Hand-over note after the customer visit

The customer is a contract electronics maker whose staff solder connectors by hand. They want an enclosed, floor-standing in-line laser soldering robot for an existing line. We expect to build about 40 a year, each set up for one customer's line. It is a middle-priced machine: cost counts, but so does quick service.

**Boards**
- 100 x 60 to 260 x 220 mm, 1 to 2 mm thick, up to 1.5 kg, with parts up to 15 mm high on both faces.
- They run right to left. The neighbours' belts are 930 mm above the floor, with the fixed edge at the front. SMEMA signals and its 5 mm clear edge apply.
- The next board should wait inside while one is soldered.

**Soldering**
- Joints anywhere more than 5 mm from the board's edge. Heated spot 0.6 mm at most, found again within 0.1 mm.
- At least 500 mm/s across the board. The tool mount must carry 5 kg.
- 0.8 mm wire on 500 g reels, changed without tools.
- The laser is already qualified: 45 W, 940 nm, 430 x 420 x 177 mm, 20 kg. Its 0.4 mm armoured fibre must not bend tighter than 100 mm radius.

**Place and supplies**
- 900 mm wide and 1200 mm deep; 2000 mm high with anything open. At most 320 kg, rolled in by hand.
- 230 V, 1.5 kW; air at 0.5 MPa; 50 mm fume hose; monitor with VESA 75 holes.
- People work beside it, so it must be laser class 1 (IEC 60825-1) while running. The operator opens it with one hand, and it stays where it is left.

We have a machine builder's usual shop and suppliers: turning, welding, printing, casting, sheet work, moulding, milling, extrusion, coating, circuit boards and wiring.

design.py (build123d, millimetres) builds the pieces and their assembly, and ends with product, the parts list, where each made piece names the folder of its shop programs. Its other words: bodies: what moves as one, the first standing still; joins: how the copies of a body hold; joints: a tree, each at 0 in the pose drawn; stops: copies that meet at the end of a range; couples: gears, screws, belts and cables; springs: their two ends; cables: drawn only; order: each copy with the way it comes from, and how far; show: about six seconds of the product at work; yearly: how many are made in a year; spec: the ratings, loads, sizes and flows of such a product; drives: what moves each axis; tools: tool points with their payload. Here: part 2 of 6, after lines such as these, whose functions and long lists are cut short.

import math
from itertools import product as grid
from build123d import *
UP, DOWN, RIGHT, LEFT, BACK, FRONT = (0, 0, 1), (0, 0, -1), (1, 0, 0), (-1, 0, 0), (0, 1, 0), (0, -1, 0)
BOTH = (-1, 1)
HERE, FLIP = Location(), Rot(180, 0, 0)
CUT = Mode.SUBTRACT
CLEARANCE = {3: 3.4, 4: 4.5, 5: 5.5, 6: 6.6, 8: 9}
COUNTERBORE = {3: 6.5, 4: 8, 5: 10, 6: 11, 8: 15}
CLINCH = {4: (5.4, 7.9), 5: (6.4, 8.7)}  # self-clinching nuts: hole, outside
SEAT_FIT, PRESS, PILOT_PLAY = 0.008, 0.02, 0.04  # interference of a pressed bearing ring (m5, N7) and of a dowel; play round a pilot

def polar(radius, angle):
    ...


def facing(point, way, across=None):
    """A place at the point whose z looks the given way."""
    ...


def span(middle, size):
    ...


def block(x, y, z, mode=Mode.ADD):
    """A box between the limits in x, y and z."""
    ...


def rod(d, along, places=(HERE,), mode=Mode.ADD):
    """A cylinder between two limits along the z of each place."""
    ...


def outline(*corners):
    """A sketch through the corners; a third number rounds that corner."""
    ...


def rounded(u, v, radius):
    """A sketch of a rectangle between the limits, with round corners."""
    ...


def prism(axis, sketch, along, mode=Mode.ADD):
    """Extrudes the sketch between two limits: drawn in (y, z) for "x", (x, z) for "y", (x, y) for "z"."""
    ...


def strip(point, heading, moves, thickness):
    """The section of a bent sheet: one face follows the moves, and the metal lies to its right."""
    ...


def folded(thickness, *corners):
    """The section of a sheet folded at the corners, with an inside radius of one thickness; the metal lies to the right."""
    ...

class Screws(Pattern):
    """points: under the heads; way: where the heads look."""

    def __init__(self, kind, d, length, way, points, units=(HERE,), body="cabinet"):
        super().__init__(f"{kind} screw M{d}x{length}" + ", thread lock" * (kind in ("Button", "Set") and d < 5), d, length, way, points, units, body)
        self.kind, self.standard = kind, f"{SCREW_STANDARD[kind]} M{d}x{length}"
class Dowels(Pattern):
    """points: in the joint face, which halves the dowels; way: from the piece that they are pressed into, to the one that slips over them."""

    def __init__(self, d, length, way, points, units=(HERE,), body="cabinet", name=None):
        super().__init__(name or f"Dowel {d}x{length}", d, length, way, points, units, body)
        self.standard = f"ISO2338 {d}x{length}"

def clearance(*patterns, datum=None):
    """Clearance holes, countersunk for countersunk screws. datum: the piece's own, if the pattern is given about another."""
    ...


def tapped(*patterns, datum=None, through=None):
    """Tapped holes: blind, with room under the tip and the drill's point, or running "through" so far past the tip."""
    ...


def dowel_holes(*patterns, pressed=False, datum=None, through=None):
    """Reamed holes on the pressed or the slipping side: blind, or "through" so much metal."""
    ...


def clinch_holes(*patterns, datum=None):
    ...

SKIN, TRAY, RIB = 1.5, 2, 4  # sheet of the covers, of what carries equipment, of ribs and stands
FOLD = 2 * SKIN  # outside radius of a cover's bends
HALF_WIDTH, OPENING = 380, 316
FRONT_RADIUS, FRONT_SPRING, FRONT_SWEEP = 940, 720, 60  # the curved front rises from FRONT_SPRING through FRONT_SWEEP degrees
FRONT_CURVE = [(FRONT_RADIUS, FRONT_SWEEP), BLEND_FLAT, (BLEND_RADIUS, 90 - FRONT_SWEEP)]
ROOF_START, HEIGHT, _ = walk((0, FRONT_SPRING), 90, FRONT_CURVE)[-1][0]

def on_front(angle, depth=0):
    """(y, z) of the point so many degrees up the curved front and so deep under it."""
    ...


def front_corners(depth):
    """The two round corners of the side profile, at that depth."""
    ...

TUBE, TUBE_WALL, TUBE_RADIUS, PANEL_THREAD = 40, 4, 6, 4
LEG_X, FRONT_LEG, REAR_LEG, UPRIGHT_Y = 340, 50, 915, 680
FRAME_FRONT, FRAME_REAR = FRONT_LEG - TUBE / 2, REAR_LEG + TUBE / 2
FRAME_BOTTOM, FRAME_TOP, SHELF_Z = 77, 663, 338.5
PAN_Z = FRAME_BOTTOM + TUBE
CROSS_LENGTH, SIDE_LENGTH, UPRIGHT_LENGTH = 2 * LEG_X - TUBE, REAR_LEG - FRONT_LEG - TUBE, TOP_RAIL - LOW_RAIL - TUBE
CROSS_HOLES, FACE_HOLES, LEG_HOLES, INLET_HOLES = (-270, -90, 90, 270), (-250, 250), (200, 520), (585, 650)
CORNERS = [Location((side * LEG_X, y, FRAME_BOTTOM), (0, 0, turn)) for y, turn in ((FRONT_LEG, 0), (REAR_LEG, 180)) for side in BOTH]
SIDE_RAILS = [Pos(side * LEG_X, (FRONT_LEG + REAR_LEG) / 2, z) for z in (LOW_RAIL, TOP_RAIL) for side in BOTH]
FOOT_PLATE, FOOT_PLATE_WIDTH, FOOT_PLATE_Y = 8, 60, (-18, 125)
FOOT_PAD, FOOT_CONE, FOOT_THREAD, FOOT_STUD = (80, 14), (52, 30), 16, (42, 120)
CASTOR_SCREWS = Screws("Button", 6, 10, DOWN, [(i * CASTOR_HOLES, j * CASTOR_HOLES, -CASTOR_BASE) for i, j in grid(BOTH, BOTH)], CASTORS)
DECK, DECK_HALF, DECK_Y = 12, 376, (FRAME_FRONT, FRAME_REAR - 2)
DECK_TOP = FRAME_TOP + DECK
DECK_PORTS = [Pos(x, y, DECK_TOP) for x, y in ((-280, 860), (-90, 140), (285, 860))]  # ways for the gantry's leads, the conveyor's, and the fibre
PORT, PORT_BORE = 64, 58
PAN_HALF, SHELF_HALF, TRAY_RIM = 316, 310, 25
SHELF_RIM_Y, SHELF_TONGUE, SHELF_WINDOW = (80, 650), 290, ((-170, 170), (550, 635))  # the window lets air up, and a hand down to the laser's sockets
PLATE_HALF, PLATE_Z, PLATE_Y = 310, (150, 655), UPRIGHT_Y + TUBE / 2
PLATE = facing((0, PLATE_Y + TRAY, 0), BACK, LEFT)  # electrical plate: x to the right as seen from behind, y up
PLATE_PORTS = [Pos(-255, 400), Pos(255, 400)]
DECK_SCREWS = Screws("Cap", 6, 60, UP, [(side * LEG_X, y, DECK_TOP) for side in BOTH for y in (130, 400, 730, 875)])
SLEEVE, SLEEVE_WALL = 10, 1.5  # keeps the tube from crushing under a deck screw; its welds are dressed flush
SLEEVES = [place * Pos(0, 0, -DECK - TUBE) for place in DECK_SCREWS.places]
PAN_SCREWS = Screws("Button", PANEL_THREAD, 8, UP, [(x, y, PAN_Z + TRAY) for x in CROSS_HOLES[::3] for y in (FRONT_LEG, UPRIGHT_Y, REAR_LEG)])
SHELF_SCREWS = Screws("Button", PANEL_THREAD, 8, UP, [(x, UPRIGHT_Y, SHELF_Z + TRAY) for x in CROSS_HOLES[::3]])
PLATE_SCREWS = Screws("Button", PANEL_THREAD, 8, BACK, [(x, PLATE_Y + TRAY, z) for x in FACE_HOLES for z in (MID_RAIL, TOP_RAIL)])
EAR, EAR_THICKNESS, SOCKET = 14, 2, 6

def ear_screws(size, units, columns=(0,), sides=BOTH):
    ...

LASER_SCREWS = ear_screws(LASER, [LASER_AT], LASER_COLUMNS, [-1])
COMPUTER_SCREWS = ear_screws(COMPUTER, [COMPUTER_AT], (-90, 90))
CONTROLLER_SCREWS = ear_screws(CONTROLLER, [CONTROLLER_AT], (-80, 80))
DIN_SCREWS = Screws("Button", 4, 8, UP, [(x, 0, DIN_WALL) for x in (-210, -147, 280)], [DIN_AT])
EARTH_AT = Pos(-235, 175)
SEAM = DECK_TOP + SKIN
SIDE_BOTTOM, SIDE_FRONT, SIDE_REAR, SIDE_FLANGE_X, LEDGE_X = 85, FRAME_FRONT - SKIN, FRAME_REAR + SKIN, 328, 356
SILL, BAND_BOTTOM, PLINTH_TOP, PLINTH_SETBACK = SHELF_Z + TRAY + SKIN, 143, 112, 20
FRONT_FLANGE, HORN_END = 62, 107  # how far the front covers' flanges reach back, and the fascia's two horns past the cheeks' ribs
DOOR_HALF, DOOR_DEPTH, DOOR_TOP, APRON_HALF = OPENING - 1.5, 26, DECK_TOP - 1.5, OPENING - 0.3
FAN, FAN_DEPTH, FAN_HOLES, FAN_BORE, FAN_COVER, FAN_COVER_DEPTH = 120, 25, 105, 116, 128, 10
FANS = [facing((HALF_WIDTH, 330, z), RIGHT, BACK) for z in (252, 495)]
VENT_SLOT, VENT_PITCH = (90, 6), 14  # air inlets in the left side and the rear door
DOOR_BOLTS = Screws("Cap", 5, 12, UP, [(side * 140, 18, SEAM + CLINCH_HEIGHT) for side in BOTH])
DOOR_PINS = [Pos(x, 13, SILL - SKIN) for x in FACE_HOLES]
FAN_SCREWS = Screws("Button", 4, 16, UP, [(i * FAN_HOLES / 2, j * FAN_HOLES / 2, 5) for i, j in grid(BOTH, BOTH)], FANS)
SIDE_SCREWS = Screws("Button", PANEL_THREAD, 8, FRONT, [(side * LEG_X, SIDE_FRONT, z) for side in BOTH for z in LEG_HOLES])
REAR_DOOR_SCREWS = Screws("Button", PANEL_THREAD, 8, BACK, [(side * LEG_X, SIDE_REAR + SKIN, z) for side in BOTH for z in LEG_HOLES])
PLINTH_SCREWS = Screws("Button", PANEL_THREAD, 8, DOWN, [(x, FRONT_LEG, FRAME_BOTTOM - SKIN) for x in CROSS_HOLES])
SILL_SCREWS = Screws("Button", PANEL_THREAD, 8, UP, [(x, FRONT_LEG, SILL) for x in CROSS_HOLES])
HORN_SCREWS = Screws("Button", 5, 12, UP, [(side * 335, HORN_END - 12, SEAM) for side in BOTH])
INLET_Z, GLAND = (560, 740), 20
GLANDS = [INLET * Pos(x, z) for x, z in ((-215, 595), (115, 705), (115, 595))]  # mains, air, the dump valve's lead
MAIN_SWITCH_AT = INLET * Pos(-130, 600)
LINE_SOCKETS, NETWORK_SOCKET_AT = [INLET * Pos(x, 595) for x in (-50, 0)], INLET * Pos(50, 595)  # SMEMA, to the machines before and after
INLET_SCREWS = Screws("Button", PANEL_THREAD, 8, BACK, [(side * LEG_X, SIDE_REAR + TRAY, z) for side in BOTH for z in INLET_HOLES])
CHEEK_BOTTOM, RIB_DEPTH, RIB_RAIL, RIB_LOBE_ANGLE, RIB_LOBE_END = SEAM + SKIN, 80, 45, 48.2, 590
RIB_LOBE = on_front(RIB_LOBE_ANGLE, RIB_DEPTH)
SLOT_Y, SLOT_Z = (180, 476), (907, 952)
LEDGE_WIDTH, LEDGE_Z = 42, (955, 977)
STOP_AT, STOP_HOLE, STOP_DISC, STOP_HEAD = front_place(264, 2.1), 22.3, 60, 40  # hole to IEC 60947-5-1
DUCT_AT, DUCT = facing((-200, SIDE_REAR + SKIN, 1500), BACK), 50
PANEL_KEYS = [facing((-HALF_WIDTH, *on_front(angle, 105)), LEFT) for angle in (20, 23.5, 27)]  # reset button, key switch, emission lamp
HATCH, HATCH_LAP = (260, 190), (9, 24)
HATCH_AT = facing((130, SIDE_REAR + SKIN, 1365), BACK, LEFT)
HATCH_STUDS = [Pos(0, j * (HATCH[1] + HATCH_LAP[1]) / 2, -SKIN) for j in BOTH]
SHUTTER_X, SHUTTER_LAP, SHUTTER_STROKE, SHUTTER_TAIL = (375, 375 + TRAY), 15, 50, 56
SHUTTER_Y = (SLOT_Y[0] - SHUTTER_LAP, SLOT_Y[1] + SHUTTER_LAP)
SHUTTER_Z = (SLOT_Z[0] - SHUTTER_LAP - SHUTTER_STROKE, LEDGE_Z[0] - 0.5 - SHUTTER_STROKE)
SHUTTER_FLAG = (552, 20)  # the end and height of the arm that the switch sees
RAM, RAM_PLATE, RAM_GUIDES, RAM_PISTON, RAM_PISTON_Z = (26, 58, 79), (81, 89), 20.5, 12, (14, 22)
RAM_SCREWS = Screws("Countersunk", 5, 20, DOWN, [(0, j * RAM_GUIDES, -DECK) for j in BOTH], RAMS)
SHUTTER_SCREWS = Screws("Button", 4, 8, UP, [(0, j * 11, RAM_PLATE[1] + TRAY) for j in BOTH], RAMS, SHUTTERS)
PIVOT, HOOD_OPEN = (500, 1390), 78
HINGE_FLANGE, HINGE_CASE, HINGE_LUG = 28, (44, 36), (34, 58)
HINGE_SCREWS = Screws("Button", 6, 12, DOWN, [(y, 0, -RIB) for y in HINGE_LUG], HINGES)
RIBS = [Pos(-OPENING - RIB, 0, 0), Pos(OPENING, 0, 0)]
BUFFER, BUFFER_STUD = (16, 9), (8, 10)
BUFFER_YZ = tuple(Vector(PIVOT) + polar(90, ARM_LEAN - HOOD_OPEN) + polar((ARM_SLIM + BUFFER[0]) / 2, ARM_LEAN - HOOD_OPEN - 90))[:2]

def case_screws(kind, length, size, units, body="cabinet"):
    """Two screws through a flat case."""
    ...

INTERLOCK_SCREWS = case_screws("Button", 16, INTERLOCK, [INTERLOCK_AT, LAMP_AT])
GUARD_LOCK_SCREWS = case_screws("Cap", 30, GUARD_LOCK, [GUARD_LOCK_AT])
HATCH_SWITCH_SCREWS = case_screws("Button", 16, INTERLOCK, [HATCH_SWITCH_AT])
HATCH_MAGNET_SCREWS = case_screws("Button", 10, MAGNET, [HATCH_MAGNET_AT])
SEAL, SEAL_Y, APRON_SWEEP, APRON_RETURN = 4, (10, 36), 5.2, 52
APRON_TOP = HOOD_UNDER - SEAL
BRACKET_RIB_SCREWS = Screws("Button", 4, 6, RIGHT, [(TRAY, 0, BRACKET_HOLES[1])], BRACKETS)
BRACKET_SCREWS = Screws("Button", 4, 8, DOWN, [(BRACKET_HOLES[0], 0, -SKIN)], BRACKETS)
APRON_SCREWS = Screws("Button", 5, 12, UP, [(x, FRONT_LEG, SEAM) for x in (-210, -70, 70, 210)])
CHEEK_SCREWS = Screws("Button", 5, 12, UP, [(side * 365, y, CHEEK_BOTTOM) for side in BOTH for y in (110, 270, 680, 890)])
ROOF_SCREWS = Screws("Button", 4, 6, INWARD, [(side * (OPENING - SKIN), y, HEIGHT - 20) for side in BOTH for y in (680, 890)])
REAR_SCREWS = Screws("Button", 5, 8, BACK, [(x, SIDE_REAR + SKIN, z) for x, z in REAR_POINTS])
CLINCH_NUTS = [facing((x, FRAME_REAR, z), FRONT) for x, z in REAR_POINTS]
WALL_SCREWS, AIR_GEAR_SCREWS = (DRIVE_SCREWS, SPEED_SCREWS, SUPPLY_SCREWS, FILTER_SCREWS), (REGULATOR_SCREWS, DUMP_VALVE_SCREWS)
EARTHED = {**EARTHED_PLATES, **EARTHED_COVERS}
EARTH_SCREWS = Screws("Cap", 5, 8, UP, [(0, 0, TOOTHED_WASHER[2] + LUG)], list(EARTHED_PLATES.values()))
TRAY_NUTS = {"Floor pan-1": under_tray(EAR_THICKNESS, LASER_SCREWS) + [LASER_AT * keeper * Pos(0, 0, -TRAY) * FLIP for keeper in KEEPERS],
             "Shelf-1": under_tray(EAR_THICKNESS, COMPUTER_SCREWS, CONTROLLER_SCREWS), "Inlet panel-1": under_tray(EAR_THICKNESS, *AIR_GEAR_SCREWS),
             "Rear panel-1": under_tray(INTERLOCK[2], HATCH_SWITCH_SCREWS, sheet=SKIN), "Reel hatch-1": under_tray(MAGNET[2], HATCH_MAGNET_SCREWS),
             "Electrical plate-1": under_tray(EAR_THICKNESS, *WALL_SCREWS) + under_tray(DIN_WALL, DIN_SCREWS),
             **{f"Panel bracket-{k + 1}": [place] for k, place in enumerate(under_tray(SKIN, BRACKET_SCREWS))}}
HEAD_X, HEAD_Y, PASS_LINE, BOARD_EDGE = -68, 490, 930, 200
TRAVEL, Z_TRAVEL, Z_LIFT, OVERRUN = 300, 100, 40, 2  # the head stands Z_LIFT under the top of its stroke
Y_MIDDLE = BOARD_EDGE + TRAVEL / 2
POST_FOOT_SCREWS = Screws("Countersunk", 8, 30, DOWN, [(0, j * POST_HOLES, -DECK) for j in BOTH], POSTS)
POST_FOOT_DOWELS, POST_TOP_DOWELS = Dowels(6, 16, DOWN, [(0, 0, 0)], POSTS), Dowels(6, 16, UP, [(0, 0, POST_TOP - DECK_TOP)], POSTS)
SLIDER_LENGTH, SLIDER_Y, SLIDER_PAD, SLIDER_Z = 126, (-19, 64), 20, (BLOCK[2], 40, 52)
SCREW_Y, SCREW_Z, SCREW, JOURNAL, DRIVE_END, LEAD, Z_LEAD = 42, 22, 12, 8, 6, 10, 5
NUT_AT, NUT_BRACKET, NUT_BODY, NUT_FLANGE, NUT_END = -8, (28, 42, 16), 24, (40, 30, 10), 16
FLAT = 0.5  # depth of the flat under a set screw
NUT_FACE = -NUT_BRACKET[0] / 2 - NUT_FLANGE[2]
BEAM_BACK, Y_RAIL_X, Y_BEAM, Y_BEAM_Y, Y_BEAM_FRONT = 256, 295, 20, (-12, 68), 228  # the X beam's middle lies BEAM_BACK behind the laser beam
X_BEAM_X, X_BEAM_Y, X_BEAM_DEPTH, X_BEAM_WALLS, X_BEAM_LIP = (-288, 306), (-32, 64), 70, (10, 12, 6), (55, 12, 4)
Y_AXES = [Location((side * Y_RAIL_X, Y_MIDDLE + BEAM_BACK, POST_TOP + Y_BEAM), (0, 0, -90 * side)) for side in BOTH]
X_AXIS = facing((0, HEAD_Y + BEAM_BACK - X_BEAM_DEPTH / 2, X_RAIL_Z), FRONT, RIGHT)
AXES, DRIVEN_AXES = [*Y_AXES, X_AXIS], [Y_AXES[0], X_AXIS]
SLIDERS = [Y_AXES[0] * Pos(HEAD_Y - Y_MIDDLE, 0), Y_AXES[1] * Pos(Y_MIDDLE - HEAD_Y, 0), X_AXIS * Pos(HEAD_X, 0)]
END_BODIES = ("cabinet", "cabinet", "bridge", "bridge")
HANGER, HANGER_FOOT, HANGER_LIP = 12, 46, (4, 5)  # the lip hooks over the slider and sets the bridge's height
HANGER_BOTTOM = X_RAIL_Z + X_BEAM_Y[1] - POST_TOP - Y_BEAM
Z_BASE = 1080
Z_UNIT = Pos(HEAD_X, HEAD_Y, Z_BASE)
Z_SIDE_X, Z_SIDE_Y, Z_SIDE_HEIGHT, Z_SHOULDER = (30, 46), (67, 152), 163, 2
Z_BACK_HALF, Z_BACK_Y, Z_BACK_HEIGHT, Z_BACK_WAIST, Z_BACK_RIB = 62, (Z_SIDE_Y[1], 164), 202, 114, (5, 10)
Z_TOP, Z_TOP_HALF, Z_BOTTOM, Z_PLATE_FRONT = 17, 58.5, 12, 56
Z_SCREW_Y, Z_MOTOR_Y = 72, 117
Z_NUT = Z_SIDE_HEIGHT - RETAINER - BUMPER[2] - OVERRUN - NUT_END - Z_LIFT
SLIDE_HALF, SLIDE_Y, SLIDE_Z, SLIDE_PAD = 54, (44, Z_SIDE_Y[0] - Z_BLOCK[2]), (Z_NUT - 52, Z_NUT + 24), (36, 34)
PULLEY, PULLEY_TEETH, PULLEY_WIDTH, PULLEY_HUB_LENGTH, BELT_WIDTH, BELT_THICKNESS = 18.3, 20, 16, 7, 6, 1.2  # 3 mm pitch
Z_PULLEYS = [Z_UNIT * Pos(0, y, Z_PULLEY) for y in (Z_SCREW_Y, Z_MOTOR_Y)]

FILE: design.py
LIMITS = [axis * Pos(NUT_AT + x, SCREW_Y) for axis in DRIVEN_AXES for x in ((NUT_BRACKET[0] + TRAVEL) / 2, NUT_FACE - TRAVEL / 2)]
Z_LIMITS = [Z_UNIT * facing((-Z_SIDE_X[0], Z_SCREW_Y + 10, Z_NUT + Z_LIFT + z), RIGHT, BACK) for z in (NUT_BRACKET[0] / 2, -NUT_BRACKET[0] / 2 - Z_TRAVEL)]
LIMIT_SCREWS = Screws("Button", 3, 8, UP, [(0, j * 9, 3) for j in BOTH], [*LIMITS, *Z_LIMITS], (*END_BODIES, "carriage", "carriage"))


def hub_screws(bore, places, bodies):
    return Screws("Set", 3, 4, RIGHT, [(bore / 2 - FLAT + 4, 0, PULLEY_HUB_LENGTH / 2)], places, bodies)


Z_HUB_SCREWS = hub_screws(DRIVE_END, Z_PULLEYS[:1], "z screw"), hub_screws(JOURNAL, Z_PULLEYS[1:], "z rotor")

# Deck on the carriage for the feeder and its board, and the two drag chains
TOP_DECK, TOP_DECK_X, TOP_DECK_END = 5, (-62, 74), 340
TOP_DECK_SCREWS = Screws("Countersunk", 5, 16, UP, [(x, sum(Z_BACK_Y) / 2 + 0.5, Z_BACK_HEIGHT + TOP_DECK) for x in (-40, 0, 40)], [Z_UNIT], "carriage")
CHAIN, CHAIN_WALL, CHAIN_RUNS, CHAIN_END, CHAIN_HOLES = (40, 18), 1.5, 240, (24, 7), [Pos(x, 0) for x in (6, 18)]
X_CHAIN_RADIUS, Y_CHAIN_RADIUS, X_CHAIN_LEAD, Y_CHAIN_LEAD = 36, 38, HEAD_X, HEAD_Y - Y_MIDDLE  # lead: the moving end lies so far past the fixed one
X_CHAIN_AT = Pos(-60, HEAD_Y + 318, Z_BASE + Z_BACK_HEIGHT - 2 * X_CHAIN_RADIUS - CHAIN[1])
Y_CHAIN_AT = Location((-253, Y_MIDDLE + BEAM_BACK - 12, 1368), (0, 0, 90))
X_TRAY_X, X_TRAY_WIDTH, X_TRAY_HEIGHT = (-75, 190), 52, 36
Y_TRAY, Y_TRAY_X, Y_TRAY_TONGUE, Y_ARM_HALF = 3, (-4, 215), (-20, 42), 20  # the tongue carries the fixed bracket, clear of the cheek's rib


def chain_screws(place, radius, lead, tray, grip, bodies):
    top = 2 * radius + CHAIN[1]
    return (Screws("Button", 4, 8, DOWN, [(hole.position.X, 0, -tray) for hole in CHAIN_HOLES], [place], bodies[0]),
            Screws("Button", 4, 10, UP, [(lead + hole.position.X, 0, top + grip) for hole in CHAIN_HOLES], [place], bodies[1]))


X_CHAIN_SCREWS = chain_screws(X_CHAIN_AT, X_CHAIN_RADIUS, X_CHAIN_LEAD, TRAY, TOP_DECK, ("bridge", "carriage"))
Y_CHAIN_SCREWS = chain_screws(Y_CHAIN_AT, Y_CHAIN_RADIUS, Y_CHAIN_LEAD, Y_TRAY, RIB, ("cabinet", "bridge"))
CHAIN_BRACKETS = [end for place, radius, lead in ((Y_CHAIN_AT, Y_CHAIN_RADIUS, Y_CHAIN_LEAD), (X_CHAIN_AT, X_CHAIN_RADIUS, X_CHAIN_LEAD))
                  for end in (place, place * Location((lead, 0, 2 * radius + CHAIN[1]), (180, 0, 0)))]
X_TRAY_SCREWS = Screws("Button", 4, 8, DOWN, [(x, 2, -X_BEAM_DEPTH - TRAY) for x in (-60, 60, 175)], [X_AXIS], "bridge")
Y_TRAY_SCREWS = Screws("Button", 5, 12, BACK, [(x, Y_BEAM_Y[1] + Y_TRAY, -Y_BEAM / 2) for x in (20, 80, 140)], Y_AXES[:1])
Y_ARM_SCREWS = Screws("Cap", 5, 12, FRONT, [(i * 8, SLIDER_Y[0] - HANGER_FOOT - RIB, HANGER_BOTTOM + HANGER / 2) for i in BOTH], SLIDERS[:1], "bridge")


# ---------------------------------------------------------------- head: datum at the focus

FOCUS_Z = PASS_LINE + 60
HEAD = Pos(HEAD_X, HEAD_Y, FOCUS_Z)
HEAD_PLATE_HALF, HEAD_PLATE_Y, HEAD_PLATE_Z, HEAD_PLATE_BEVEL = 45, (26, SLIDE_PAD[0]), (68, 212), 8
CASING, CASING_Z, CASING_BORE, MIRROR_Z, FIBRE_PORT = 52, (86, 138), 30, 110, 24
BARREL, BARREL_Z, BARREL_SPIGOT, BARREL_THREAD, APERTURE = 42, (46, CASING_Z[0]), 9, (28, 0.75), 22
# A mirror of f 50.8 makes the fibre's light parallel, 23 wide; the dichroic turns it down, and an achromat of f 60 makes a spot of 0.47 from the 0.4 core.
LENS, LENS_Z = (25.4, 6, 2.5), 55  # diameter, rim, rise; its flat face over the work
RING_Z, GLASS = (51.5, 54.5), (24, 2)  # the nozzle is exchanged with its glass
RELAY, RELAY_Z = (20, 3.5, 2.5), 129  # f 35, its crown toward the parallel light: the camera's 6.4 x 4.8 sensor sees 11 x 8 of the board
NOZZLE_TIP, NOZZLE_COLLAR, NOZZLE_TOP, NOZZLE_THROAT = (11.5, 18), (34, 37), 51, (9, 20)
MIRROR, TUBE_BORE, TUBE_FLANGE, C_MOUNT = (25, 35, 2), 18, (46, 4), (25.4, 0.794)  # C-mount, 1 inch x 32
TUBE_FOOT, C_RELIEF, BARREL_RELIEF, NOZZLE_RELIEF = MIRROR_Z - 14, (24, 1.3), (28.6, 2), (26.4, 1.5)  # thread reliefs: diameter, width
CAMERA, CAMERA_Z = (29, 42), CASING_Z[1] + TUBE_FLANGE[1] + 4
FIBRE_BLOCK, COLLIMATOR, COLLIMATOR_SPIGOT, COLLIMATOR_MIRROR, COLLIMATOR_FOCUS = (14, 38), (30, 31), (25.4, 12), 17, 50.8
SMA, FERRULE, SMA_PLUG = (6.35, 0.706), (3.17, 9.8), (6, 24)  # SMA 905, 1/4 inch x 36; the plug's nut reaches over the receptacle, its tail back from it
SMA_FACE = COLLIMATOR_FOCUS + FERRULE[1]
MIRROR_AT = facing((0, 0, MIRROR_Z), (1, 0, 1), BACK)
FIBRE_AT = facing((-CASING / 2, 0, MIRROR_Z), LEFT, FRONT)
COLLIMATOR_AT = FIBRE_AT * Pos(0, 0, FIBRE_BLOCK[0])
FIBRE_AXIS = facing((0, 0, COLLIMATOR_MIRROR), LEFT)  # on the collimator: from its mirror out through the receptacle, to the rear
FIBRE_X = (COLLIMATOR_AT * FIBRE_AXIS).position.X
# A bent tube on the head carries the fibre under the X beam and up behind it, wider than its least radius; its bore lets the plug round the bend
FIBRE, FIBRE_RADIUS, FIBRE_BEND, FIBRE_TUBE, FIBRE_TUBE_Y, FIBRE_TUBE_RISE = 9, 100, 105, (12.7, 0.7), (100, 385), 120  # 1/2 inch tube
BOOT = (16, 12, 25)  # the sleeve on the tube's mouth: diameter, length on the tube and past it
HOLDER_X, HOLDER_Y, HOLDER_Z = (*span(FIBRE_X, 18), -20), (HEAD_PLATE_Y[1], 46, 130), (84, 98, 121)
GAS_AT = facing((0, NOZZLE_COLLAR[0] / 2, 41.5), BACK)
SOCKET_AT = facing((12, -CASING / 2 - SKIN, 193), FRONT)
HEAD_PORTS, HEAD_PORT = [Pos(x, 0, HEAD_PLATE_Z[1]) for x in (0, 13)], 8
YOKE, TOOL_POST, TOOL_REACH, TOOL_TUBE = 3, (10, 29), 23, 3
TOOL_POINTS = [(-34, 40), (46, 40)]  # the needle's post and the air jet's, (x, z)
TOOL_POSTS = [facing((x, TOOL_REACH, z), FRONT, (-x, 0, -z)) for x, z in TOOL_POINTS]
# The needle's post stands on a three-way slide, which aims the wire at the spot; a collar keeps the setting when the needle is changed
ADJUSTER, ADJUSTER_AT = (22, 20, 20), Pos(TOOL_POINTS[0][0], TOOL_REACH + YOKE, 47)
HEAD_DOWELS = Dowels(4, 12, FRONT, [(i * 18, SLIDE_PAD[0], 150) for i in BOTH], [HEAD], "head", "Head dowel")
HEAD_SCREWS = Screws("Cap", 5, 16, FRONT, [(i * 36, HEAD_PLATE_Y[0] + 5, z) for i in BOTH for z in (140, 158)], [HEAD], "head")
CASING_SCREWS = Screws("Cap", 4, 12, BACK, [(i * 13, HEAD_PLATE_Y[1] - 4.5, z) for i in BOTH for z in (98, 120)], [HEAD], "head")
TUBE_SCREWS = Screws("Cap", 3, 10, UP, [(*tuple(polar(19, 45 + 90 * k))[:2], CASING_Z[1] + TUBE_FLANGE[1]) for k in range(4)], [HEAD], "head")
FIBRE_SCREWS = Screws("Cap", 3, 16, UP, [(i * 13, j * 13, FIBRE_BLOCK[0] - 3.5) for i, j in grid(BOTH, BOTH)], [HEAD * FIBRE_AT], "head")
COLLIMATOR_SCREW = Screws("Set", 4, 5, RIGHT, [(COLLIMATOR_SPIGOT[0] / 2 + 5, 0, FIBRE_BLOCK[0] / 2)], [HEAD * FIBRE_AT], "head")
HOLDER_SCREWS = Screws("Cap", 4, 16, BACK, [(x, HOLDER_Y[1], sum(HOLDER_Z[:2]) / 2) for x in (-37, -26)], [HEAD], "head")
FIBRE_TUBE_SCREWS = Screws("Set", 4, 5, UP, [(FIBRE_X, y, MIRROR_Z + FIBRE_TUBE[0] / 2 + 5) for y in (FIBRE_TUBE_Y[0] + 7, HOLDER_Y[2] - 7)], [HEAD], "head")
ADJUSTER_SCREWS = Screws("Button", 3, 8, FRONT, [(x, -YOKE, 15) for x in (-1, 7)], [HEAD * ADJUSTER_AT], "head")
SPIGOT = CASING_BORE - PILOT_PLAY
BARREL_SCREW = Screws("Set", 4, 10, FRONT, [(0, -SPIGOT / 2 - 10, CASING_Z[0] + 5)], [HEAD], "head")
HEAD_COVER_FOOT, HEAD_COVER_EAR = 96, (43, 191)
HEAD_COVER_SCREWS = Screws("Button", 3, 8, FRONT, [*((0, -CASING / 2 - SKIN, z) for z in (102, 128)), *((i * 37, HEAD_PLATE_Y[0] - SKIN, 200) for i in BOTH)],
                           [HEAD], "head")
YOKE_SCREWS = Screws("Button", 4, 12, FRONT, [(i * 30, TOOL_REACH, 77) for i in BOTH], [HEAD], "head")


# ---------------------------------------------------------------- wire feeder: datum on the roller's axis, in the face that looks at the hatch

FEEDER = Z_UNIT * Location((-16, 280, Z_BACK_HEIGHT + TOP_DECK + 36), (0, 0, 180))
FEEDER_X, FEEDER_Z, FEEDER_PLATE = (-90, 34), (-36, 58), 8
ROLLER, ROLLER_Y, ROLLER_SHAFT, WIRE = 12, (-27, -2), 6, 0.8
BITE = 0.1  # the lever's 21 N press the roller's knurl so far into the wire; the pinch bearing is drawn down on the empty roller
WIRE_Z = ROLLER / 2 - BITE + WIRE / 2
PINCH_Z = ROLLER / 2 + 5
LEVER_PIVOT, LEVER_END, LEVER_Y, LEVER_Z, LEVER_PIN, LEVER_LIFT = (-22, 21), 24, (-20, -0.3), (14, 28), 6, 6.3
THUMB_TAB = (8, 68)  # thickness and top: 11 to 18 N here open the lever
SPRING_X, SPRING, SPRING_POCKET, SPRING_FREE = 14, (7, 0.8), 4, 21
SEAT_X, SEAT_Z = (4, LEVER_END), (33, 55)
SPRING_AT, SPRING_LENGTH = Pos(SPRING_X, -7, LEVER_Z[1] - SPRING_POCKET), 15
LEVER_AXIS = facing((LEVER_PIVOT[0], 0, LEVER_PIVOT[1]), FRONT, RIGHT)
REEL, REEL_PIN, REEL_KNOB = (64, 58, 39), 10, (20, 4, 10)  # 500 g of solder wire, on a fixed pin under a knurled screw DIN 653 M5 x 10
FEED_MOTOR, FEED_MOTOR_PILOT = (25, 62), 12
FEED_AXIS = FEEDER * facing((0, 0, 0), FRONT, RIGHT)
REEL_AT = facing((0, 0, 0), FRONT, RIGHT) * Pos(-78, WIRE_Z + REEL[1] / 2)
GUIDE_POSTS = [facing((x, 0, WIRE_Z), FRONT, (-x, 0, 0)) for x in (20, -20)]
WIRE_SENSOR, WIRE_SENSOR_AT = (14, 28, 30), facing((-39, 0, WIRE_Z), FRONT, RIGHT)  # wire that stands while the roller turns is jammed, or at its end
POSTS_OF_TOOLS = [*(HEAD * place for place in TOOL_POSTS), *(FEEDER * place for place in GUIDE_POSTS)]
TOOL_SCREWS = Screws("Button", 4, 12, DOWN, [(0, 0, -YOKE)], POSTS_OF_TOOLS, ("head", "head", "carriage", "carriage"))
TOOL_SET_SCREWS = Screws("Set", 3, 4, UP, [(0, 0, TOOL_REACH + TOOL_TUBE / 2 + 4)], POSTS_OF_TOOLS, ("head", "head", "carriage", "carriage"))
FEEDER_SCREWS = Screws("Countersunk", 4, 16, DOWN, [(x, FEEDER_PLATE / 2, FEEDER_Z[0] - TOP_DECK) for x in (-76, -28, 20)], [FEEDER], "carriage")
FEED_MOTOR_SCREWS = Screws("Cap", 3, 8, FRONT, [(0, 3.5, j * 10) for j in BOTH], [FEEDER], "carriage")
ROLLER_SCREW = Screws("Set", 3, 3, UP, [(0, -8, ROLLER_SHAFT / 2 - FLAT + 3)], [FEEDER], "feed roller")
PINCH_SCREW = Screws("Cap", 3, 12, FRONT, [(0, -TOOL_REACH - 2, PINCH_Z)], [FEEDER], "pinch lever")
SEAT_SCREWS = Screws("Cap", 3, 20, FRONT, [(SPRING_X + i * 6, -14, SEAT_Z[1] - 5) for i in BOTH], [FEEDER], "carriage")
REEL_SCREW = Screws("Cap", 5, 16, DOWN, [(0, 0, -FEEDER_PLATE)], [FEEDER * REEL_AT], "carriage")
WIRE_SENSOR_SCREWS = Screws("Cap", 3, 12, DOWN, [(0, y, -FEEDER_PLATE) for y in (-16, -6)], [FEEDER * WIRE_SENSOR_AT], "carriage")
PCB, PCB_HOLES, PCB_SPACER = (68, 72, 1.6), (30, 32), 10
FEEDER_PLUGS = [(-8, 29), (-28, 0), (-8, -30)]  # supply and signals; motor and encoder; wire sensor
PCB_AT = Z_UNIT * Pos(38, 232, Z_BACK_HEIGHT + TOP_DECK + PCB_SPACER)
PCB_SCREWS = Screws("Button", 3, 6, UP, [(i * PCB_HOLES[0], j * PCB_HOLES[1], PCB[2]) for i, j in grid(BOTH, BOTH)], [PCB_AT], "carriage")
SPACERS = [place * Pos(0, 0, -PCB[2] - PCB_SPACER) for place in PCB_SCREWS.places]

# A brake under the Z screw's foot holds the head if the belt breaks; two spacers carry it clear of the bearing's retainer. Its z looks down.
BRAKE, BRAKE_FLANGE, BRAKE_EARS, BRAKE_CORE, BRAKE_LEAD = (32, 22), (54, 12, 2), 22, 12, (-22, 104)
BRAKE_AT = Z_UNIT * Pos(0, Z_SCREW_Y, -Z_BOTTOM - PCB_SPACER) * FLIP
BRAKE_HUB_AT = BRAKE_AT * Pos(0, 0, BRAKE[1] + 0.5)
BRAKE_END = -Z_BOTTOM - PCB_SPACER - BRAKE[1] - 0.5 - PULLEY_HUB_LENGTH
BRAKE_SCREWS = Screws("Button", 3, 6, UP, [(i * BRAKE_EARS, 0, BRAKE_FLANGE[2]) for i in BOTH], [BRAKE_AT], "carriage")
BRAKE_HUB_SCREW = hub_screws(DRIVE_END, [BRAKE_HUB_AT], "z screw")
BRAKE_SPACERS = [place * Pos(0, 0, -BRAKE_FLANGE[2] - PCB_SPACER) for place in BRAKE_SCREWS.places]


# ---------------------------------------------------------------- conveyor: datum on the belts, at the middle of the board's front edge

LINE = Pos(0, BOARD_EDGE, PASS_LINE)
WIDTH, LEAST_WIDTH = 250, 50
SIDE, SIDE_HALF, SIDE_DEPTH, REAR_RAIL_DEPTH, EDGE_PLAY = 10, SHUTTER_X[0] - 2, 95, 90, 1
CLEAR_EDGE = 4.8  # nothing reaches further over or under the board: SMEMA keeps 5 free of parts
FRONT_FACE, REAR_FACE, REAR_BEAM_Y = -EDGE_PLAY - SIDE, WIDTH + EDGE_PLAY + SIDE, (292, 302)
REAR_BEAM_X, REAR_BEAM_TOP = (-325, 362), -28
BELT, IDLER, IDLER_Z, SNUB_Z, DRIVE_PULLEY, DRIVE_Z = (3, 1), 16, -9, -26, 30, -49
ZONES = [(10 - SIDE_HALF, -170, -212, -250), (-144, 150, 128, 90), (170, SIDE_HALF - 10, 192, 230)]  # x of the two end idlers, the drive and the tensioner
SNUB_SLOT = 6
SIDE_PLANES = [facing((0, -EDGE_PLAY, 0), BACK, RIGHT), facing((0, WIDTH + EDGE_PLAY, 0), FRONT, RIGHT)]  # the inner faces of front plate and rear rail
RAIL_BODIES = ("cabinet", "rear rail")


def inside(x, z, rail):
    """A place on the inner face of the front plate (0) or the rear rail (1)."""
    return facing((x, SIDE_PLANES[rail].position.Y, z), (BACK, FRONT)[rail], (LEFT, RIGHT)[rail])


IDLERS = [inside(x, z, rail) for rail in (0, 1) for left, right, _, snub in ZONES for x, z in ((left, IDLER_Z), (right, IDLER_Z), (snub, SNUB_Z))]
DRIVES = [facing((drive, 0, DRIVE_Z), BACK, RIGHT) for _, _, drive, _ in ZONES]
GEARMOTOR, GEARHEAD, GEARMOTOR_LENGTH, GEARMOTOR_PILOT, GEARMOTOR_SHAFT = 60, 30, 112, 24, (8, 25)
HEX_SHAFT, HEX_START, PULLEY_HUB, SLIDING_HUB = 10, 32, 18, 17 + SEAT_FIT
PULLEY_END = HEX_START - 3  # with the motor off, the pulley slides back and lets the belts out between itself and the plate
BELT_PLAY, PULLEY_RIM, HEX_BORE = 0.3, 1.2, HEX_SHAFT + 0.2
BED, BED_GAP, BED_HOLE_INSET = (4, 10), 12, 21
BEDS = [Pos((left + right) / 2, y, -BELT[1]) for y in (-EDGE_PLAY, WIDTH + EDGE_PLAY - BED[0]) for left, right, _, _ in ZONES]
GUIDE_TOP, GUIDE_GAP, GUIDE_SEAT, GUIDE_MOUTH = 6, 3, 2.7, (20, -3)  # boards 0.6 to 2.4 thick; the bevelled ends lead them in
GUIDES = [HERE, Location((0, WIDTH, 0), (0, 0, 180))]
LEAD_SCREW, LEAD_SCREW_PITCH, LEAD_SCREW_Y, LEAD_NUT = 10, 2, (-52, 320), (15, 28, 4)  # Tr10 x 2
LEAD_SCREWS = [facing((x, 0, DRIVE_Z), BACK, RIGHT) for x in (15, 300)]
WIDTH_PULLEYS = [screw * Pos(0, 0, REAR_BEAM_Y[1] + 2) for screw in LEAD_SCREWS]
LEAD_SHOULDER = REAR_BEAM_Y[0] - 0.3  # the screws float so much between their seats
TENSIONER, TENSIONER_TRAVEL = facing((45, REAR_BEAM_Y[1], -56), BACK, RIGHT), 12  # a roller in a slot presses on the width belt's back
GUIDE_SHAFT, BUSHING, BUSHING_FLANGE, COLLAR = 12, (21, 30), (32, 6), (24, 10)
GUIDE_SHAFTS = [facing((x, 0, -62), BACK, RIGHT) for x in (-300, 345)]
BUSHING_END = REAR_FACE + BUSHING_FLANGE[1]
COLLARS = [shaft * Pos(0, 0, y) for shaft in GUIDE_SHAFTS for y in (BUSHING_END - BUSHING[1] - WIDTH + LEAST_WIDTH - COLLAR[1], BUSHING_END)]
STAND, STAND_X, STAND_TOP = (30, 20), 256, -65
STANDS = [Pos(i * STAND_X, y, 0) for y in (-EDGE_PLAY, REAR_BEAM_Y[1]) for i in BOTH]
STAND_FOOT_Z = DECK_TOP - PASS_LINE
CYLINDER, CYLINDER_Z, CYLINDER_PLATE, STROKE, STOPPER_X = (26, 21, 45), -88, 8, 10, (ZONES[0][1] + ZONES[1][0]) / 2
CLAMP_X, CLAMP_FEET = -25, (-80, 80)  # two cylinders lift each blade, which presses the board's edge under the guide's lip
CYLINDERS = [inside(STOPPER_X, 0, 0), *(inside(CLAMP_X + x, 0, rail) for rail in (0, 1) for x in CLAMP_FEET), inside(STOPPER_X, 0, 1)]
LIFT_Z = CYLINDER_Z + CYLINDER[2] + 1 + CYLINDER_PLATE
BLADE, BLADE_LENGTH, BLADE_TOP, FINGER = 1.5, 200, -7.5, 7  # a finger on each rail stops the board square
BLADE_OFF = EDGE_PLAY + CLEAR_EDGE - BLADE
SENSOR, SENSORS = (20, 20, 20), [inside(x, -46, 0) for x in (-322, -131, 262)]
AMPLIFIER, AMPLIFIER_AT = (16, 46, 14), facing((87, FRONT_FACE, -11), FRONT, UP)
CLAMP_PLATE_X, CLAMP_PLATE_Z, CLAMP_PLATE, WIDTH_CLAMP = (-45, 60), (-165, -3), 12, (30, 30, 20)
CLAMP_FACE = FRONT_FACE - CLAMP_PLATE
WIDTH_CLAMP_AT = facing((LEAD_SCREWS[0].position.X, CLAMP_FACE, DRIVE_Z), FRONT, RIGHT)
LEVER_AT = WIDTH_CLAMP_AT * facing((-JOURNAL / 2, 0, WIDTH_CLAMP[2] / 2), LEFT, BACK)
HANDWHEEL, HANDWHEEL_AT = 60, LEAD_SCREWS[1] * Pos(0, 0, LEAD_SCREW_Y[0])
LEVER_LEAN = 35  # the lock is shut with its handle leaning forward
VALVE_BANK, VALVE_BANK_AT = (130, 32, 46), facing((22, CLAMP_FACE, -126), FRONT, RIGHT)
HAND_VALVE, HAND_VALVE_AT = (24, 26, 22), facing((-345, FRONT_FACE, -60), FRONT, RIGHT)
TRAP_HALF = 150
WORK, WORK_X = (100, WIDTH, 1.6), 322
WORK_RUN = STOPPER_X + FINGER / 2 + WORK[0] / 2 - WORK_X
ZONE_BODIES = ("zone 1 shaft", "zone 2 shaft", "zone 3 shaft")


def on_line(places):
    return [LINE * place for place in places]


GEARMOTOR_SCREWS = Screws("Cap", 4, 40, DOWN, [(*tuple(polar(35, 45 + 90 * k))[:2], FRONT_FACE - GEARHEAD) for k in range(4)], on_line(DRIVES))
PULLEY_SCREWS = Screws("Set", 4, 5, FRONT, [(0, -PULLEY_HUB / 2 + FLAT, 9.5), (0, -PULLEY_HUB / 2, 22)], on_line(DRIVES), ZONE_BODIES)
BED_SCREWS = [Screws("Button", 3, 14, (FRONT, BACK)[rail], [(x, (FRONT_FACE, REAR_FACE)[rail], -6) for left, right, _, _ in ZONES
                                                           for x in (left + BED_GAP + BED_HOLE_INSET, right - BED_GAP - BED_HOLE_INSET)], [LINE],
                     RAIL_BODIES[rail]) for rail in (0, 1)]
GUIDE_SCREWS = Screws("Cap", 3, 10, UP, [(x, FRONT_FACE + SIDE / 2, GUIDE_SEAT) for x in (-300, -70, 70, 300)], on_line(GUIDES), RAIL_BODIES)
STAND_SCREWS = Screws("Cap", 6, 20, FRONT, [(0, -SIDE, z) for z in (-73, -87)], on_line(STANDS))
STAND_FOOT_SCREWS = Screws("Countersunk", 6, 25, DOWN, [(i * 8, STAND[1] / 2, STAND_FOOT_Z - DECK) for i in BOTH], on_line(STANDS))
SHAFT_FRONT_SCREWS = Screws("Cap", 6, 20, DOWN, [(0, 0, FRONT_FACE)], on_line(GUIDE_SHAFTS))
SHAFT_REAR_SCREWS = Screws("Cap", 6, 20, UP, [(0, 0, REAR_BEAM_Y[1])], on_line(GUIDE_SHAFTS))
BUSHING_SCREWS = Screws("Cap", 4, 16, UP, [(*tuple(polar(16, 45 + 90 * k))[:2], BUSHING_END) for k in range(4)], on_line(GUIDE_SHAFTS), "rear rail")
LEAD_NUT_SCREWS = Screws("Cap", 3, 10, UP, [(0, j * 11, REAR_FACE + LEAD_NUT[2]) for j in BOTH], on_line(LEAD_SCREWS), "rear rail")
CYLINDER_SCREWS = Screws("Cap", 4, 30, UP, [(i * 9, CYLINDER_Z + CYLINDER[2] / 2 + i * 14, CYLINDER[1]) for i in BOTH], on_line(CYLINDERS),
                         ("cabinet",) * 3 + ("rear rail",) * 3)
LIFT_SCREWS = Screws("Button", 3, 8, BACK, [(i * 8, LIFT_Z + BLADE, 17.5) for i in BOTH], on_line(CYLINDERS),
                     ("stopper",) + ("front clamp",) * 2 + ("rear clamp",) * 2 + ("rear stopper",))
SENSOR_SCREWS = Screws("Cap", 3, 25, UP, [(i * 6, -4, SENSOR[2]) for i in BOTH], on_line(SENSORS))
AMPLIFIER_SCREWS = case_screws("Cap", 20, AMPLIFIER, [LINE * AMPLIFIER_AT])
CLAMP_PLATE_SCREWS = Screws("Cap", 5, 16, FRONT, [(x, CLAMP_FACE + 5.5, z) for x in (-37, 52) for z in (-17, -86)], [LINE])
WIDTH_CLAMP_SCREWS = Screws("Cap", 4, 25, UP, [(8.5, j * 8.5, WIDTH_CLAMP[2] - 4.5) for j in BOTH], [LINE * WIDTH_CLAMP_AT])
VALVE_SCREWS = Screws("Button", 4, 12, UP, [(x, side * (VALVE_BANK[1] + EAR) / 2, EAR_THICKNESS) for x in (-55, 25) for side in BOTH], [LINE * VALVE_BANK_AT])
HAND_VALVE_SCREWS = ear_screws(HAND_VALVE, [LINE * HAND_VALVE_AT])
WIDTH_HUB_SCREWS = hub_screws(JOURNAL, on_line(WIDTH_PULLEYS), ("lock screw", "handwheel"))
HANDWHEEL_SCREW = Screws("Set", 4, 5, FRONT, [(0, FLAT - JOURNAL / 2 - 5, 7)], [LINE * HANDWHEEL_AT], "handwheel")
TRAP_SCREWS = Screws("Button", 4, 12, DOWN, [(i * 100, y, -SIDE_DEPTH - TRAY) for i in BOTH for y in (FRONT_FACE + SIDE / 2, sum(REAR_BEAM_Y) / 2)], [LINE])


# ---------------------------------------------------------------- pieces of the frame

def tube(axis, along):
    for size, radius, mode in ((TUBE, TUBE_RADIUS, Mode.ADD), (TUBE - 2 * TUBE_WALL, TUBE_RADIUS - TUBE_WALL, CUT)):
        prism(axis, rounded(span(0, size), span(0, size), radius), along, mode)


def make_leg():
    with BuildPart() as leg:
        tube("z", (0, FRAME_TOP - FRAME_BOTTOM))
        tapped(REAR_DOOR_SCREWS, INLET_SCREWS, datum=CORNERS[2], through=0)
    return leg.part


def make_side_rail():
    with BuildPart() as rail:
        tube("y", span(0, SIDE_LENGTH))
        rod(SLEEVE + 0.1, (0, TUBE), [SIDE_RAILS[2].inverse() * place for place in SLEEVES], CUT)
    return rail.part


def make_bolt_sleeve():
    with BuildPart() as sleeve:
        rod(SLEEVE, (0, TUBE))
        rod(SLEEVE - 2 * SLEEVE_WALL, (0, TUBE), mode=CUT)
    return sleeve.part


def make_cross_rail():
    with BuildPart() as rail:
        tube("x", span(0, CROSS_LENGTH))
        rod(PANEL_THREAD, span(0, TUBE), [Pos(x, 0, 0) for x in CROSS_HOLES], CUT)
        rod(PANEL_THREAD, (0, TUBE / 2), [facing((x, 0, 0), FRONT) for x in FACE_HOLES], CUT)
    return rail.part


def make_upright():
    with BuildPart() as upright:
        tube("z", (0, UPRIGHT_LENGTH))
        rod(5, (0, TUBE / 2), [facing((0, 0, 30), BACK)], CUT)  # vent for welding
    return upright.part


def make_foot_plate():
    with BuildPart() as plate:
        prism("z", rounded(span(0, FOOT_PLATE_WIDTH), FOOT_PLATE_Y, 5), (-FOOT_PLATE, 0))
        rod(FOOT_THREAD, (-FOOT_PLATE, 0), mode=CUT)
        tapped(CASTOR_SCREWS, datum=CORNERS[0], through=1)
    return plate.part


def make_deck():
    with BuildPart() as deck:
        prism("z", rounded(span(0, 2 * DECK_HALF), DECK_Y, 5), (FRAME_TOP, DECK_TOP))
        rod(PORT, (-DECK, 0), DECK_PORTS, CUT)
        clearance(DECK_SCREWS, POST_FOOT_SCREWS, STAND_FOOT_SCREWS, RAM_SCREWS, datum=HERE)
        dowel_holes(POST_FOOT_DOWELS, datum=HERE, through=DECK)
        tapped(CHEEK_SCREWS, HORN_SCREWS, APRON_SCREWS, EARTH_SCREWS, datum=HERE, through=8)
    return deck.part


def channel(half, floor, rim):
    return folded(TRAY, (half, floor + rim), (half, floor), (-half, floor), (-half, floor + rim))


def make_floor_pan():
    with BuildPart() as pan:
        prism("y", channel(PAN_HALF, PAN_Z, TRAY_RIM), (FRAME_FRONT + 2, FRAME_REAR - 2))
        clearance(PAN_SCREWS)
        rod(CLINCH[4][0], (-TRAY, 0), TRAY_NUTS["Floor pan-1"], CUT)
    return pan.part

def make_shelf():
    with BuildPart() as shelf:
        prism("y", channel(SHELF_HALF, SHELF_Z, TRAY_RIM), SHELF_RIM_Y)
        block(span(0, 2 * SHELF_TONGUE), (FRAME_FRONT + 2, PLATE_Y - 2), (SHELF_Z, SHELF_Z + TRAY))
        prism("z", rounded(*SHELF_WINDOW, 20), (SHELF_Z, SHELF_Z + TRAY), CUT)
        rod(COUNTERBORE[8], (0, SHELF_Z), LASER_SCREWS.places, CUT)  # for the driver
        clearance(SHELF_SCREWS, SILL_SCREWS)
        clinch_holes(COMPUTER_SCREWS, CONTROLLER_SCREWS, datum=HERE)
    return shelf.part


def make_electrical_plate():
    with BuildPart() as plate:
        prism("z", rounded(span(0, 2 * PLATE_HALF), PLATE_Z, 5), (-TRAY, 0))
        rod(PORT, (-TRAY, 0), PLATE_PORTS, CUT)
        clearance(PLATE_SCREWS, datum=PLATE)
        clinch_holes(*WALL_SCREWS, DIN_SCREWS, datum=PLATE)
        rod(CLINCH[5][0], (-TRAY, 0), [EARTH_AT], CUT)
    return plate.part


# ---------------------------------------------------------------- covers

def earth_hole(cover):
    rod(5, (-TRAY, 0), [EARTHED[cover]], CUT)


def vent_slots(axis, middles, rows, along):
    """Fields of slots, one about each middle."""
    with BuildSketch(mode=Mode.PRIVATE) as field:
        with Locations(*middles):
            with GridLocations(0, VENT_PITCH, 1, rows):
                SlotOverall(*VENT_SLOT)
    prism(axis, field.sketch, along, CUT)


def side_panel():
    """The right-hand pan: flanges on the legs and the deck, and a stiffening one below."""
    prism("z", folded(SKIN, (SIDE_FLANGE_X, SIDE_REAR), (HALF_WIDTH, SIDE_REAR), (HALF_WIDTH, SIDE_FRONT), (SIDE_FLANGE_X, SIDE_FRONT)),
          (SIDE_BOTTOM + FOLD, SEAM - FOLD))
    prism("y", folded(SKIN, (LEDGE_X, SEAM), (HALF_WIDTH, SEAM), (HALF_WIDTH, SIDE_BOTTOM), (HALF_WIDTH - 17, SIDE_BOTTOM)),
          (SIDE_FRONT + FOLD, SIDE_REAR - FOLD))
    clearance(SIDE_SCREWS, REAR_DOOR_SCREWS, INLET_SCREWS, CHEEK_SCREWS)


def make_right_side_panel():
    with BuildPart() as panel:
        side_panel()
        rod(FAN_BORE, (-SKIN, 0), FANS, CUT)
        clearance(FAN_SCREWS, datum=HERE)
    return panel.part


def make_left_side_panel():
    with BuildPart() as panel:
        side_panel()
        mirror(about=Plane.YZ, mode=Mode.REPLACE)
        vent_slots("x", [(fan.position.Y, fan.position.Z) for fan in FANS], 9, (-HALF_WIDTH, -HALF_WIDTH + SKIN))
    return panel.part


def make_fascia():
    inner, returns = HALF_WIDTH - FOLD, SIDE_FRONT - 0.5
    chamfer_start = BAND_BOTTOM + 2
    with BuildPart() as fascia:
        prism("x", folded(SKIN, (PLINTH_SETBACK, PLINTH_TOP + 1), (0, BAND_BOTTOM), (0, SEAM), (HORN_END, SEAM)), (-inner, inner))
        prism("z", folded(SKIN, (HALF_WIDTH, returns), (HALF_WIDTH, 0), (-HALF_WIDTH, 0), (-HALF_WIDTH, returns)), (chamfer_start, SEAM - FOLD))
        for side in BOTH:
            prism("x", outline((FOLD + 1, chamfer_start), (returns, chamfer_start), (returns, PLINTH_TOP + 1), (PLINTH_SETBACK + 3, PLINTH_TOP + 1)),
                  (side * HALF_WIDTH, side * (HALF_WIDTH - SKIN)))
            block((side * (LEDGE_X - 2), side * HALF_WIDTH), (returns, HORN_END), (DECK_TOP, SEAM), CUT)
        block((-OPENING, OPENING), (0, HORN_END), (SILL - FOLD - 1, SEAM), CUT)
        prism("x", folded(SKIN, (0, SILL - 20), (0, SILL), (FRONT_FLANGE, SILL)), span(0, 2 * (OPENING - 2)))
        rod(4, (0, SKIN), DOOR_PINS, CUT)
        clearance(SILL_SCREWS, HORN_SCREWS)
    return fascia.part


def make_front_door():
    with BuildPart() as door:
        prism("x", folded(SKIN, (DOOR_DEPTH, SILL), (0, SILL), (0, DOOR_TOP), (DOOR_DEPTH, DOOR_TOP)), span(0, 2 * (DOOR_HALF - FOLD)))
        prism("z", folded(SKIN, (DOOR_HALF, DOOR_DEPTH), (DOOR_HALF, 0), (-DOOR_HALF, 0), (-DOOR_HALF, DOOR_DEPTH)), (SILL + FOLD, DOOR_TOP - FOLD))
        rod(CLEARANCE[4], (0, 2 * SKIN), DOOR_PINS, CUT)
        rod(CLEARANCE[6], (-DOOR_BOLTS.length, 0), DOOR_BOLTS.places, CUT)
        earth_hole("Front door-1")
    return door.part


def make_plinth():
    under = FRAME_BOTTOM - SKIN
    with BuildPart() as plinth:
        prism("x", folded(SKIN, (FRAME_FRONT + 1.5, under), (PLINTH_SETBACK, under), (PLINTH_SETBACK, PLINTH_TOP)), span(0, 2 * HALF_WIDTH - 2))
        block(span(0, 2 * SHELF_TONGUE), (FRAME_FRONT, FRONT_FLANGE), (under, FRAME_BOTTOM))
        clearance(PLINTH_SCREWS)
    return plinth.part


def make_apron():
    rise = [FRONT_FLANGE - FOLD, (FOLD, 90), FRONT_SPRING - DECK_TOP - FOLD, (FRONT_RADIUS, APRON_SWEEP)]
    lean = math.radians(APRON_SWEEP)
    flat = (APRON_TOP - on_front(APRON_SWEEP)[1] - FOLD * (1 - math.sin(lean))) / math.cos(lean)
    with BuildPart() as apron:
        prism("x", strip((FRONT_FLANGE, DECK_TOP), 180, [*rise, flat, (FOLD, 90 - APRON_SWEEP), APRON_RETURN], SKIN), span(0, 2 * APRON_HALF))
        rod(STOP_HOLE, (-5, 1), [STOP_AT], CUT)
        clearance(APRON_SCREWS, BRACKET_SCREWS, datum=HERE)
        clinch_holes(DOOR_BOLTS)
        earth_hole("Apron-1")
        rod(COUNTERBORE[6], (10, APRON_TOP - DECK_TOP), APRON_SCREWS.places, CUT)  # for the driver
        rod(CLEARANCE[6], (10, APRON_TOP - DECK_TOP), DOOR_BOLTS.places, CUT)  # for the key
    return apron.part


def make_rear_door():
    with BuildPart() as door:
        prism("y", rounded(span(0, 2 * DECK_HALF), (SIDE_BOTTOM, INLET_Z[0] - 1), 3), (SIDE_REAR, SIDE_REAR + SKIN))
        vent_slots("y", [(x, 470) for x in (-180, -60, 60, 180)], 7, (SIDE_REAR, SIDE_REAR + SKIN))
        earth_hole("Rear door-1")
        clearance(REAR_DOOR_SCREWS)
    return door.part


def make_inlet_panel():
    with BuildPart() as panel:
        prism("y", rounded(span(0, 2 * DECK_HALF), INLET_Z, 3), (SIDE_REAR, SIDE_REAR + TRAY))
        rod(GLAND + 0.5, (-TRAY, 0), [*GLANDS, *LINE_SOCKETS, NETWORK_SOCKET_AT], CUT)
        rod(STOP_HOLE, (-TRAY, 0), [MAIN_SWITCH_AT], CUT)
        earth_hole("Inlet panel-1")
        clinch_holes(*AIR_GEAR_SCREWS, datum=HERE)
        clearance(INLET_SCREWS)
    return panel.part


def make_rear_panel():
    x, _, z = HATCH_AT.position
    with BuildPart() as panel:
        prism("y", rounded(span(0, 2 * DECK_HALF), (INLET_Z[1], HEIGHT - 1), 3), (SIDE_REAR, SIDE_REAR + SKIN))
        prism("y", rounded(span(x, HATCH[0]), span(z, HATCH[1]), 10), (SIDE_REAR, SIDE_REAR + SKIN), CUT)
        rod(DUCT + 0.5, (-SKIN, 0), [DUCT_AT], CUT)
        rod(5, (0, SKIN), [HATCH_AT * stud for stud in HATCH_STUDS], CUT)
        earth_hole("Rear panel-1")
        clinch_holes(HATCH_SWITCH_SCREWS, datum=HERE)
        clearance(REAR_SCREWS)
    return panel.part


def make_reel_hatch():
    with BuildPart() as hatch:
        prism("z", rounded(*(span(0, size + 2 * lap) for size, lap in zip(HATCH, HATCH_LAP)), 6), (0, TRAY))
        rod(CLEARANCE[5], (0, SKIN + TRAY), HATCH_STUDS, CUT)
        clinch_holes(HATCH_MAGNET_SCREWS, datum=HATCH_AT)
    return hatch.part


def cheek_side():
    """The right-hand side sheet, which lies under the rolled band."""
    bottom, rear, top = SEAM + FOLD, SIDE_REAR - FOLD, HEIGHT - SKIN
    prism("x", outline((SKIN, bottom), *front_corners(SKIN), (rear, top), (rear, bottom)), (HALF_WIDTH - SKIN, HALF_WIDTH))
    prism("y", folded(SKIN, (HALF_WIDTH, SEAM + 20), (HALF_WIDTH, SEAM), (LEDGE_X, SEAM)), (8, rear))
    prism("z", folded(SKIN, (SIDE_FLANGE_X, SIDE_REAR), (HALF_WIDTH, SIDE_REAR), (HALF_WIDTH, SIDE_REAR - 20)), (bottom, top))
    prism("x", rounded(SLOT_Y, SLOT_Z, 6), (HALF_WIDTH - SKIN, HALF_WIDTH), CUT)
    rod(CLINCH[5][0], (-SKIN, 0), CLINCH_NUTS, CUT)
    clearance(CHEEK_SCREWS)


def make_right_cheek():
    with BuildPart() as cheek:
        cheek_side()
    return cheek.part


def make_left_cheek():
    with BuildPart() as cheek:
        cheek_side()
        mirror(about=Plane.YZ, mode=Mode.REPLACE)
        rod(STOP_HOLE, (-SKIN, 0), PANEL_KEYS, CUT)
    return cheek.part


def make_cheek_band():
    with BuildPart() as band:
        prism("x", strip((0, CHEEK_BOTTOM), 90, [FRONT_SPRING - CHEEK_BOTTOM, *FRONT_CURVE, SIDE_REAR - ROOF_START], SKIN), (0, HALF_WIDTH - OPENING))
    return band.part


def rib_outline():
    bottom, rear, inner = CHEEK_BOTTOM + 5, SIDE_REAR - 6, FRONT_RADIUS - RIB_DEPTH
    return outline((SKIN, bottom), *front_corners(SKIN), (rear, HEIGHT - SKIN), (rear, HEIGHT - RIB_RAIL), (RIB_LOBE_END, HEIGHT - RIB_RAIL, 20),
                   (RIB_LOBE_END, RIB_LOBE[1], 10), RIB_LOBE,
                   (RIB_DEPTH, FRONT_SPRING + (inner - 10) * math.tan(math.radians(RIB_LOBE_ANGLE / 2)), inner - 40), (RIB_DEPTH, bottom))


def make_cheek_rib():
    with BuildPart() as rib:
        prism("x", rib_outline(), (0, RIB))
        rod(HINGE_FLANGE + 1, (0, RIB), [facing((0, *PIVOT), RIGHT)], CUT)
        rod(BUFFER_STUD[0] + 0.5, (0, RIB), [facing((0, *BUFFER_YZ), RIGHT)], CUT)
        clearance(HINGE_SCREWS, datum=RIBS[0])
        tapped(BRACKET_RIB_SCREWS, ROOF_SCREWS, INTERLOCK_SCREWS, GUARD_LOCK_SCREWS, EARTH_SCREWS, datum=RIBS[1], through=1)
    return rib.part


def make_slot_ledge():
    with BuildPart() as ledge:
        prism("y", folded(SKIN, (0, LEDGE_Z[1]), (0, LEDGE_Z[0]), (-LEDGE_WIDTH, LEDGE_Z[0])), span(0, SHUTTER_Y[1] - SHUTTER_Y[0]))
    return ledge.part


def shutter():
    """The right-hand blade with its flag, and a tail whose foot stands on the cylinder."""
    (front, rear), (low, high), (flag_end, flag), foot = SHUTTER_Y, SHUTTER_Z, SHUTTER_FLAG, DECK_TOP + RAM_PLATE[1]
    prism("x", outline((front, low, 3), (flag_end, low, 3), (flag_end, low + flag, 3), (rear, low + flag, 3), (rear, high, 3), (front, high, 3)), SHUTTER_X)
    prism("y", folded(TRAY, (SHUTTER_X[1], high), (SHUTTER_X[1], foot), (LEG_X - RAM[0] / 2, foot)), span(sum(SLOT_Y) / 2, SHUTTER_TAIL))
    clearance(SHUTTER_SCREWS, datum=HERE)


def make_right_shutter():
    with BuildPart() as blade:
        shutter()
    return blade.part


def make_left_shutter():
    with BuildPart() as blade:
        shutter()
        mirror(about=Plane.YZ, mode=Mode.REPLACE)
    return blade.part
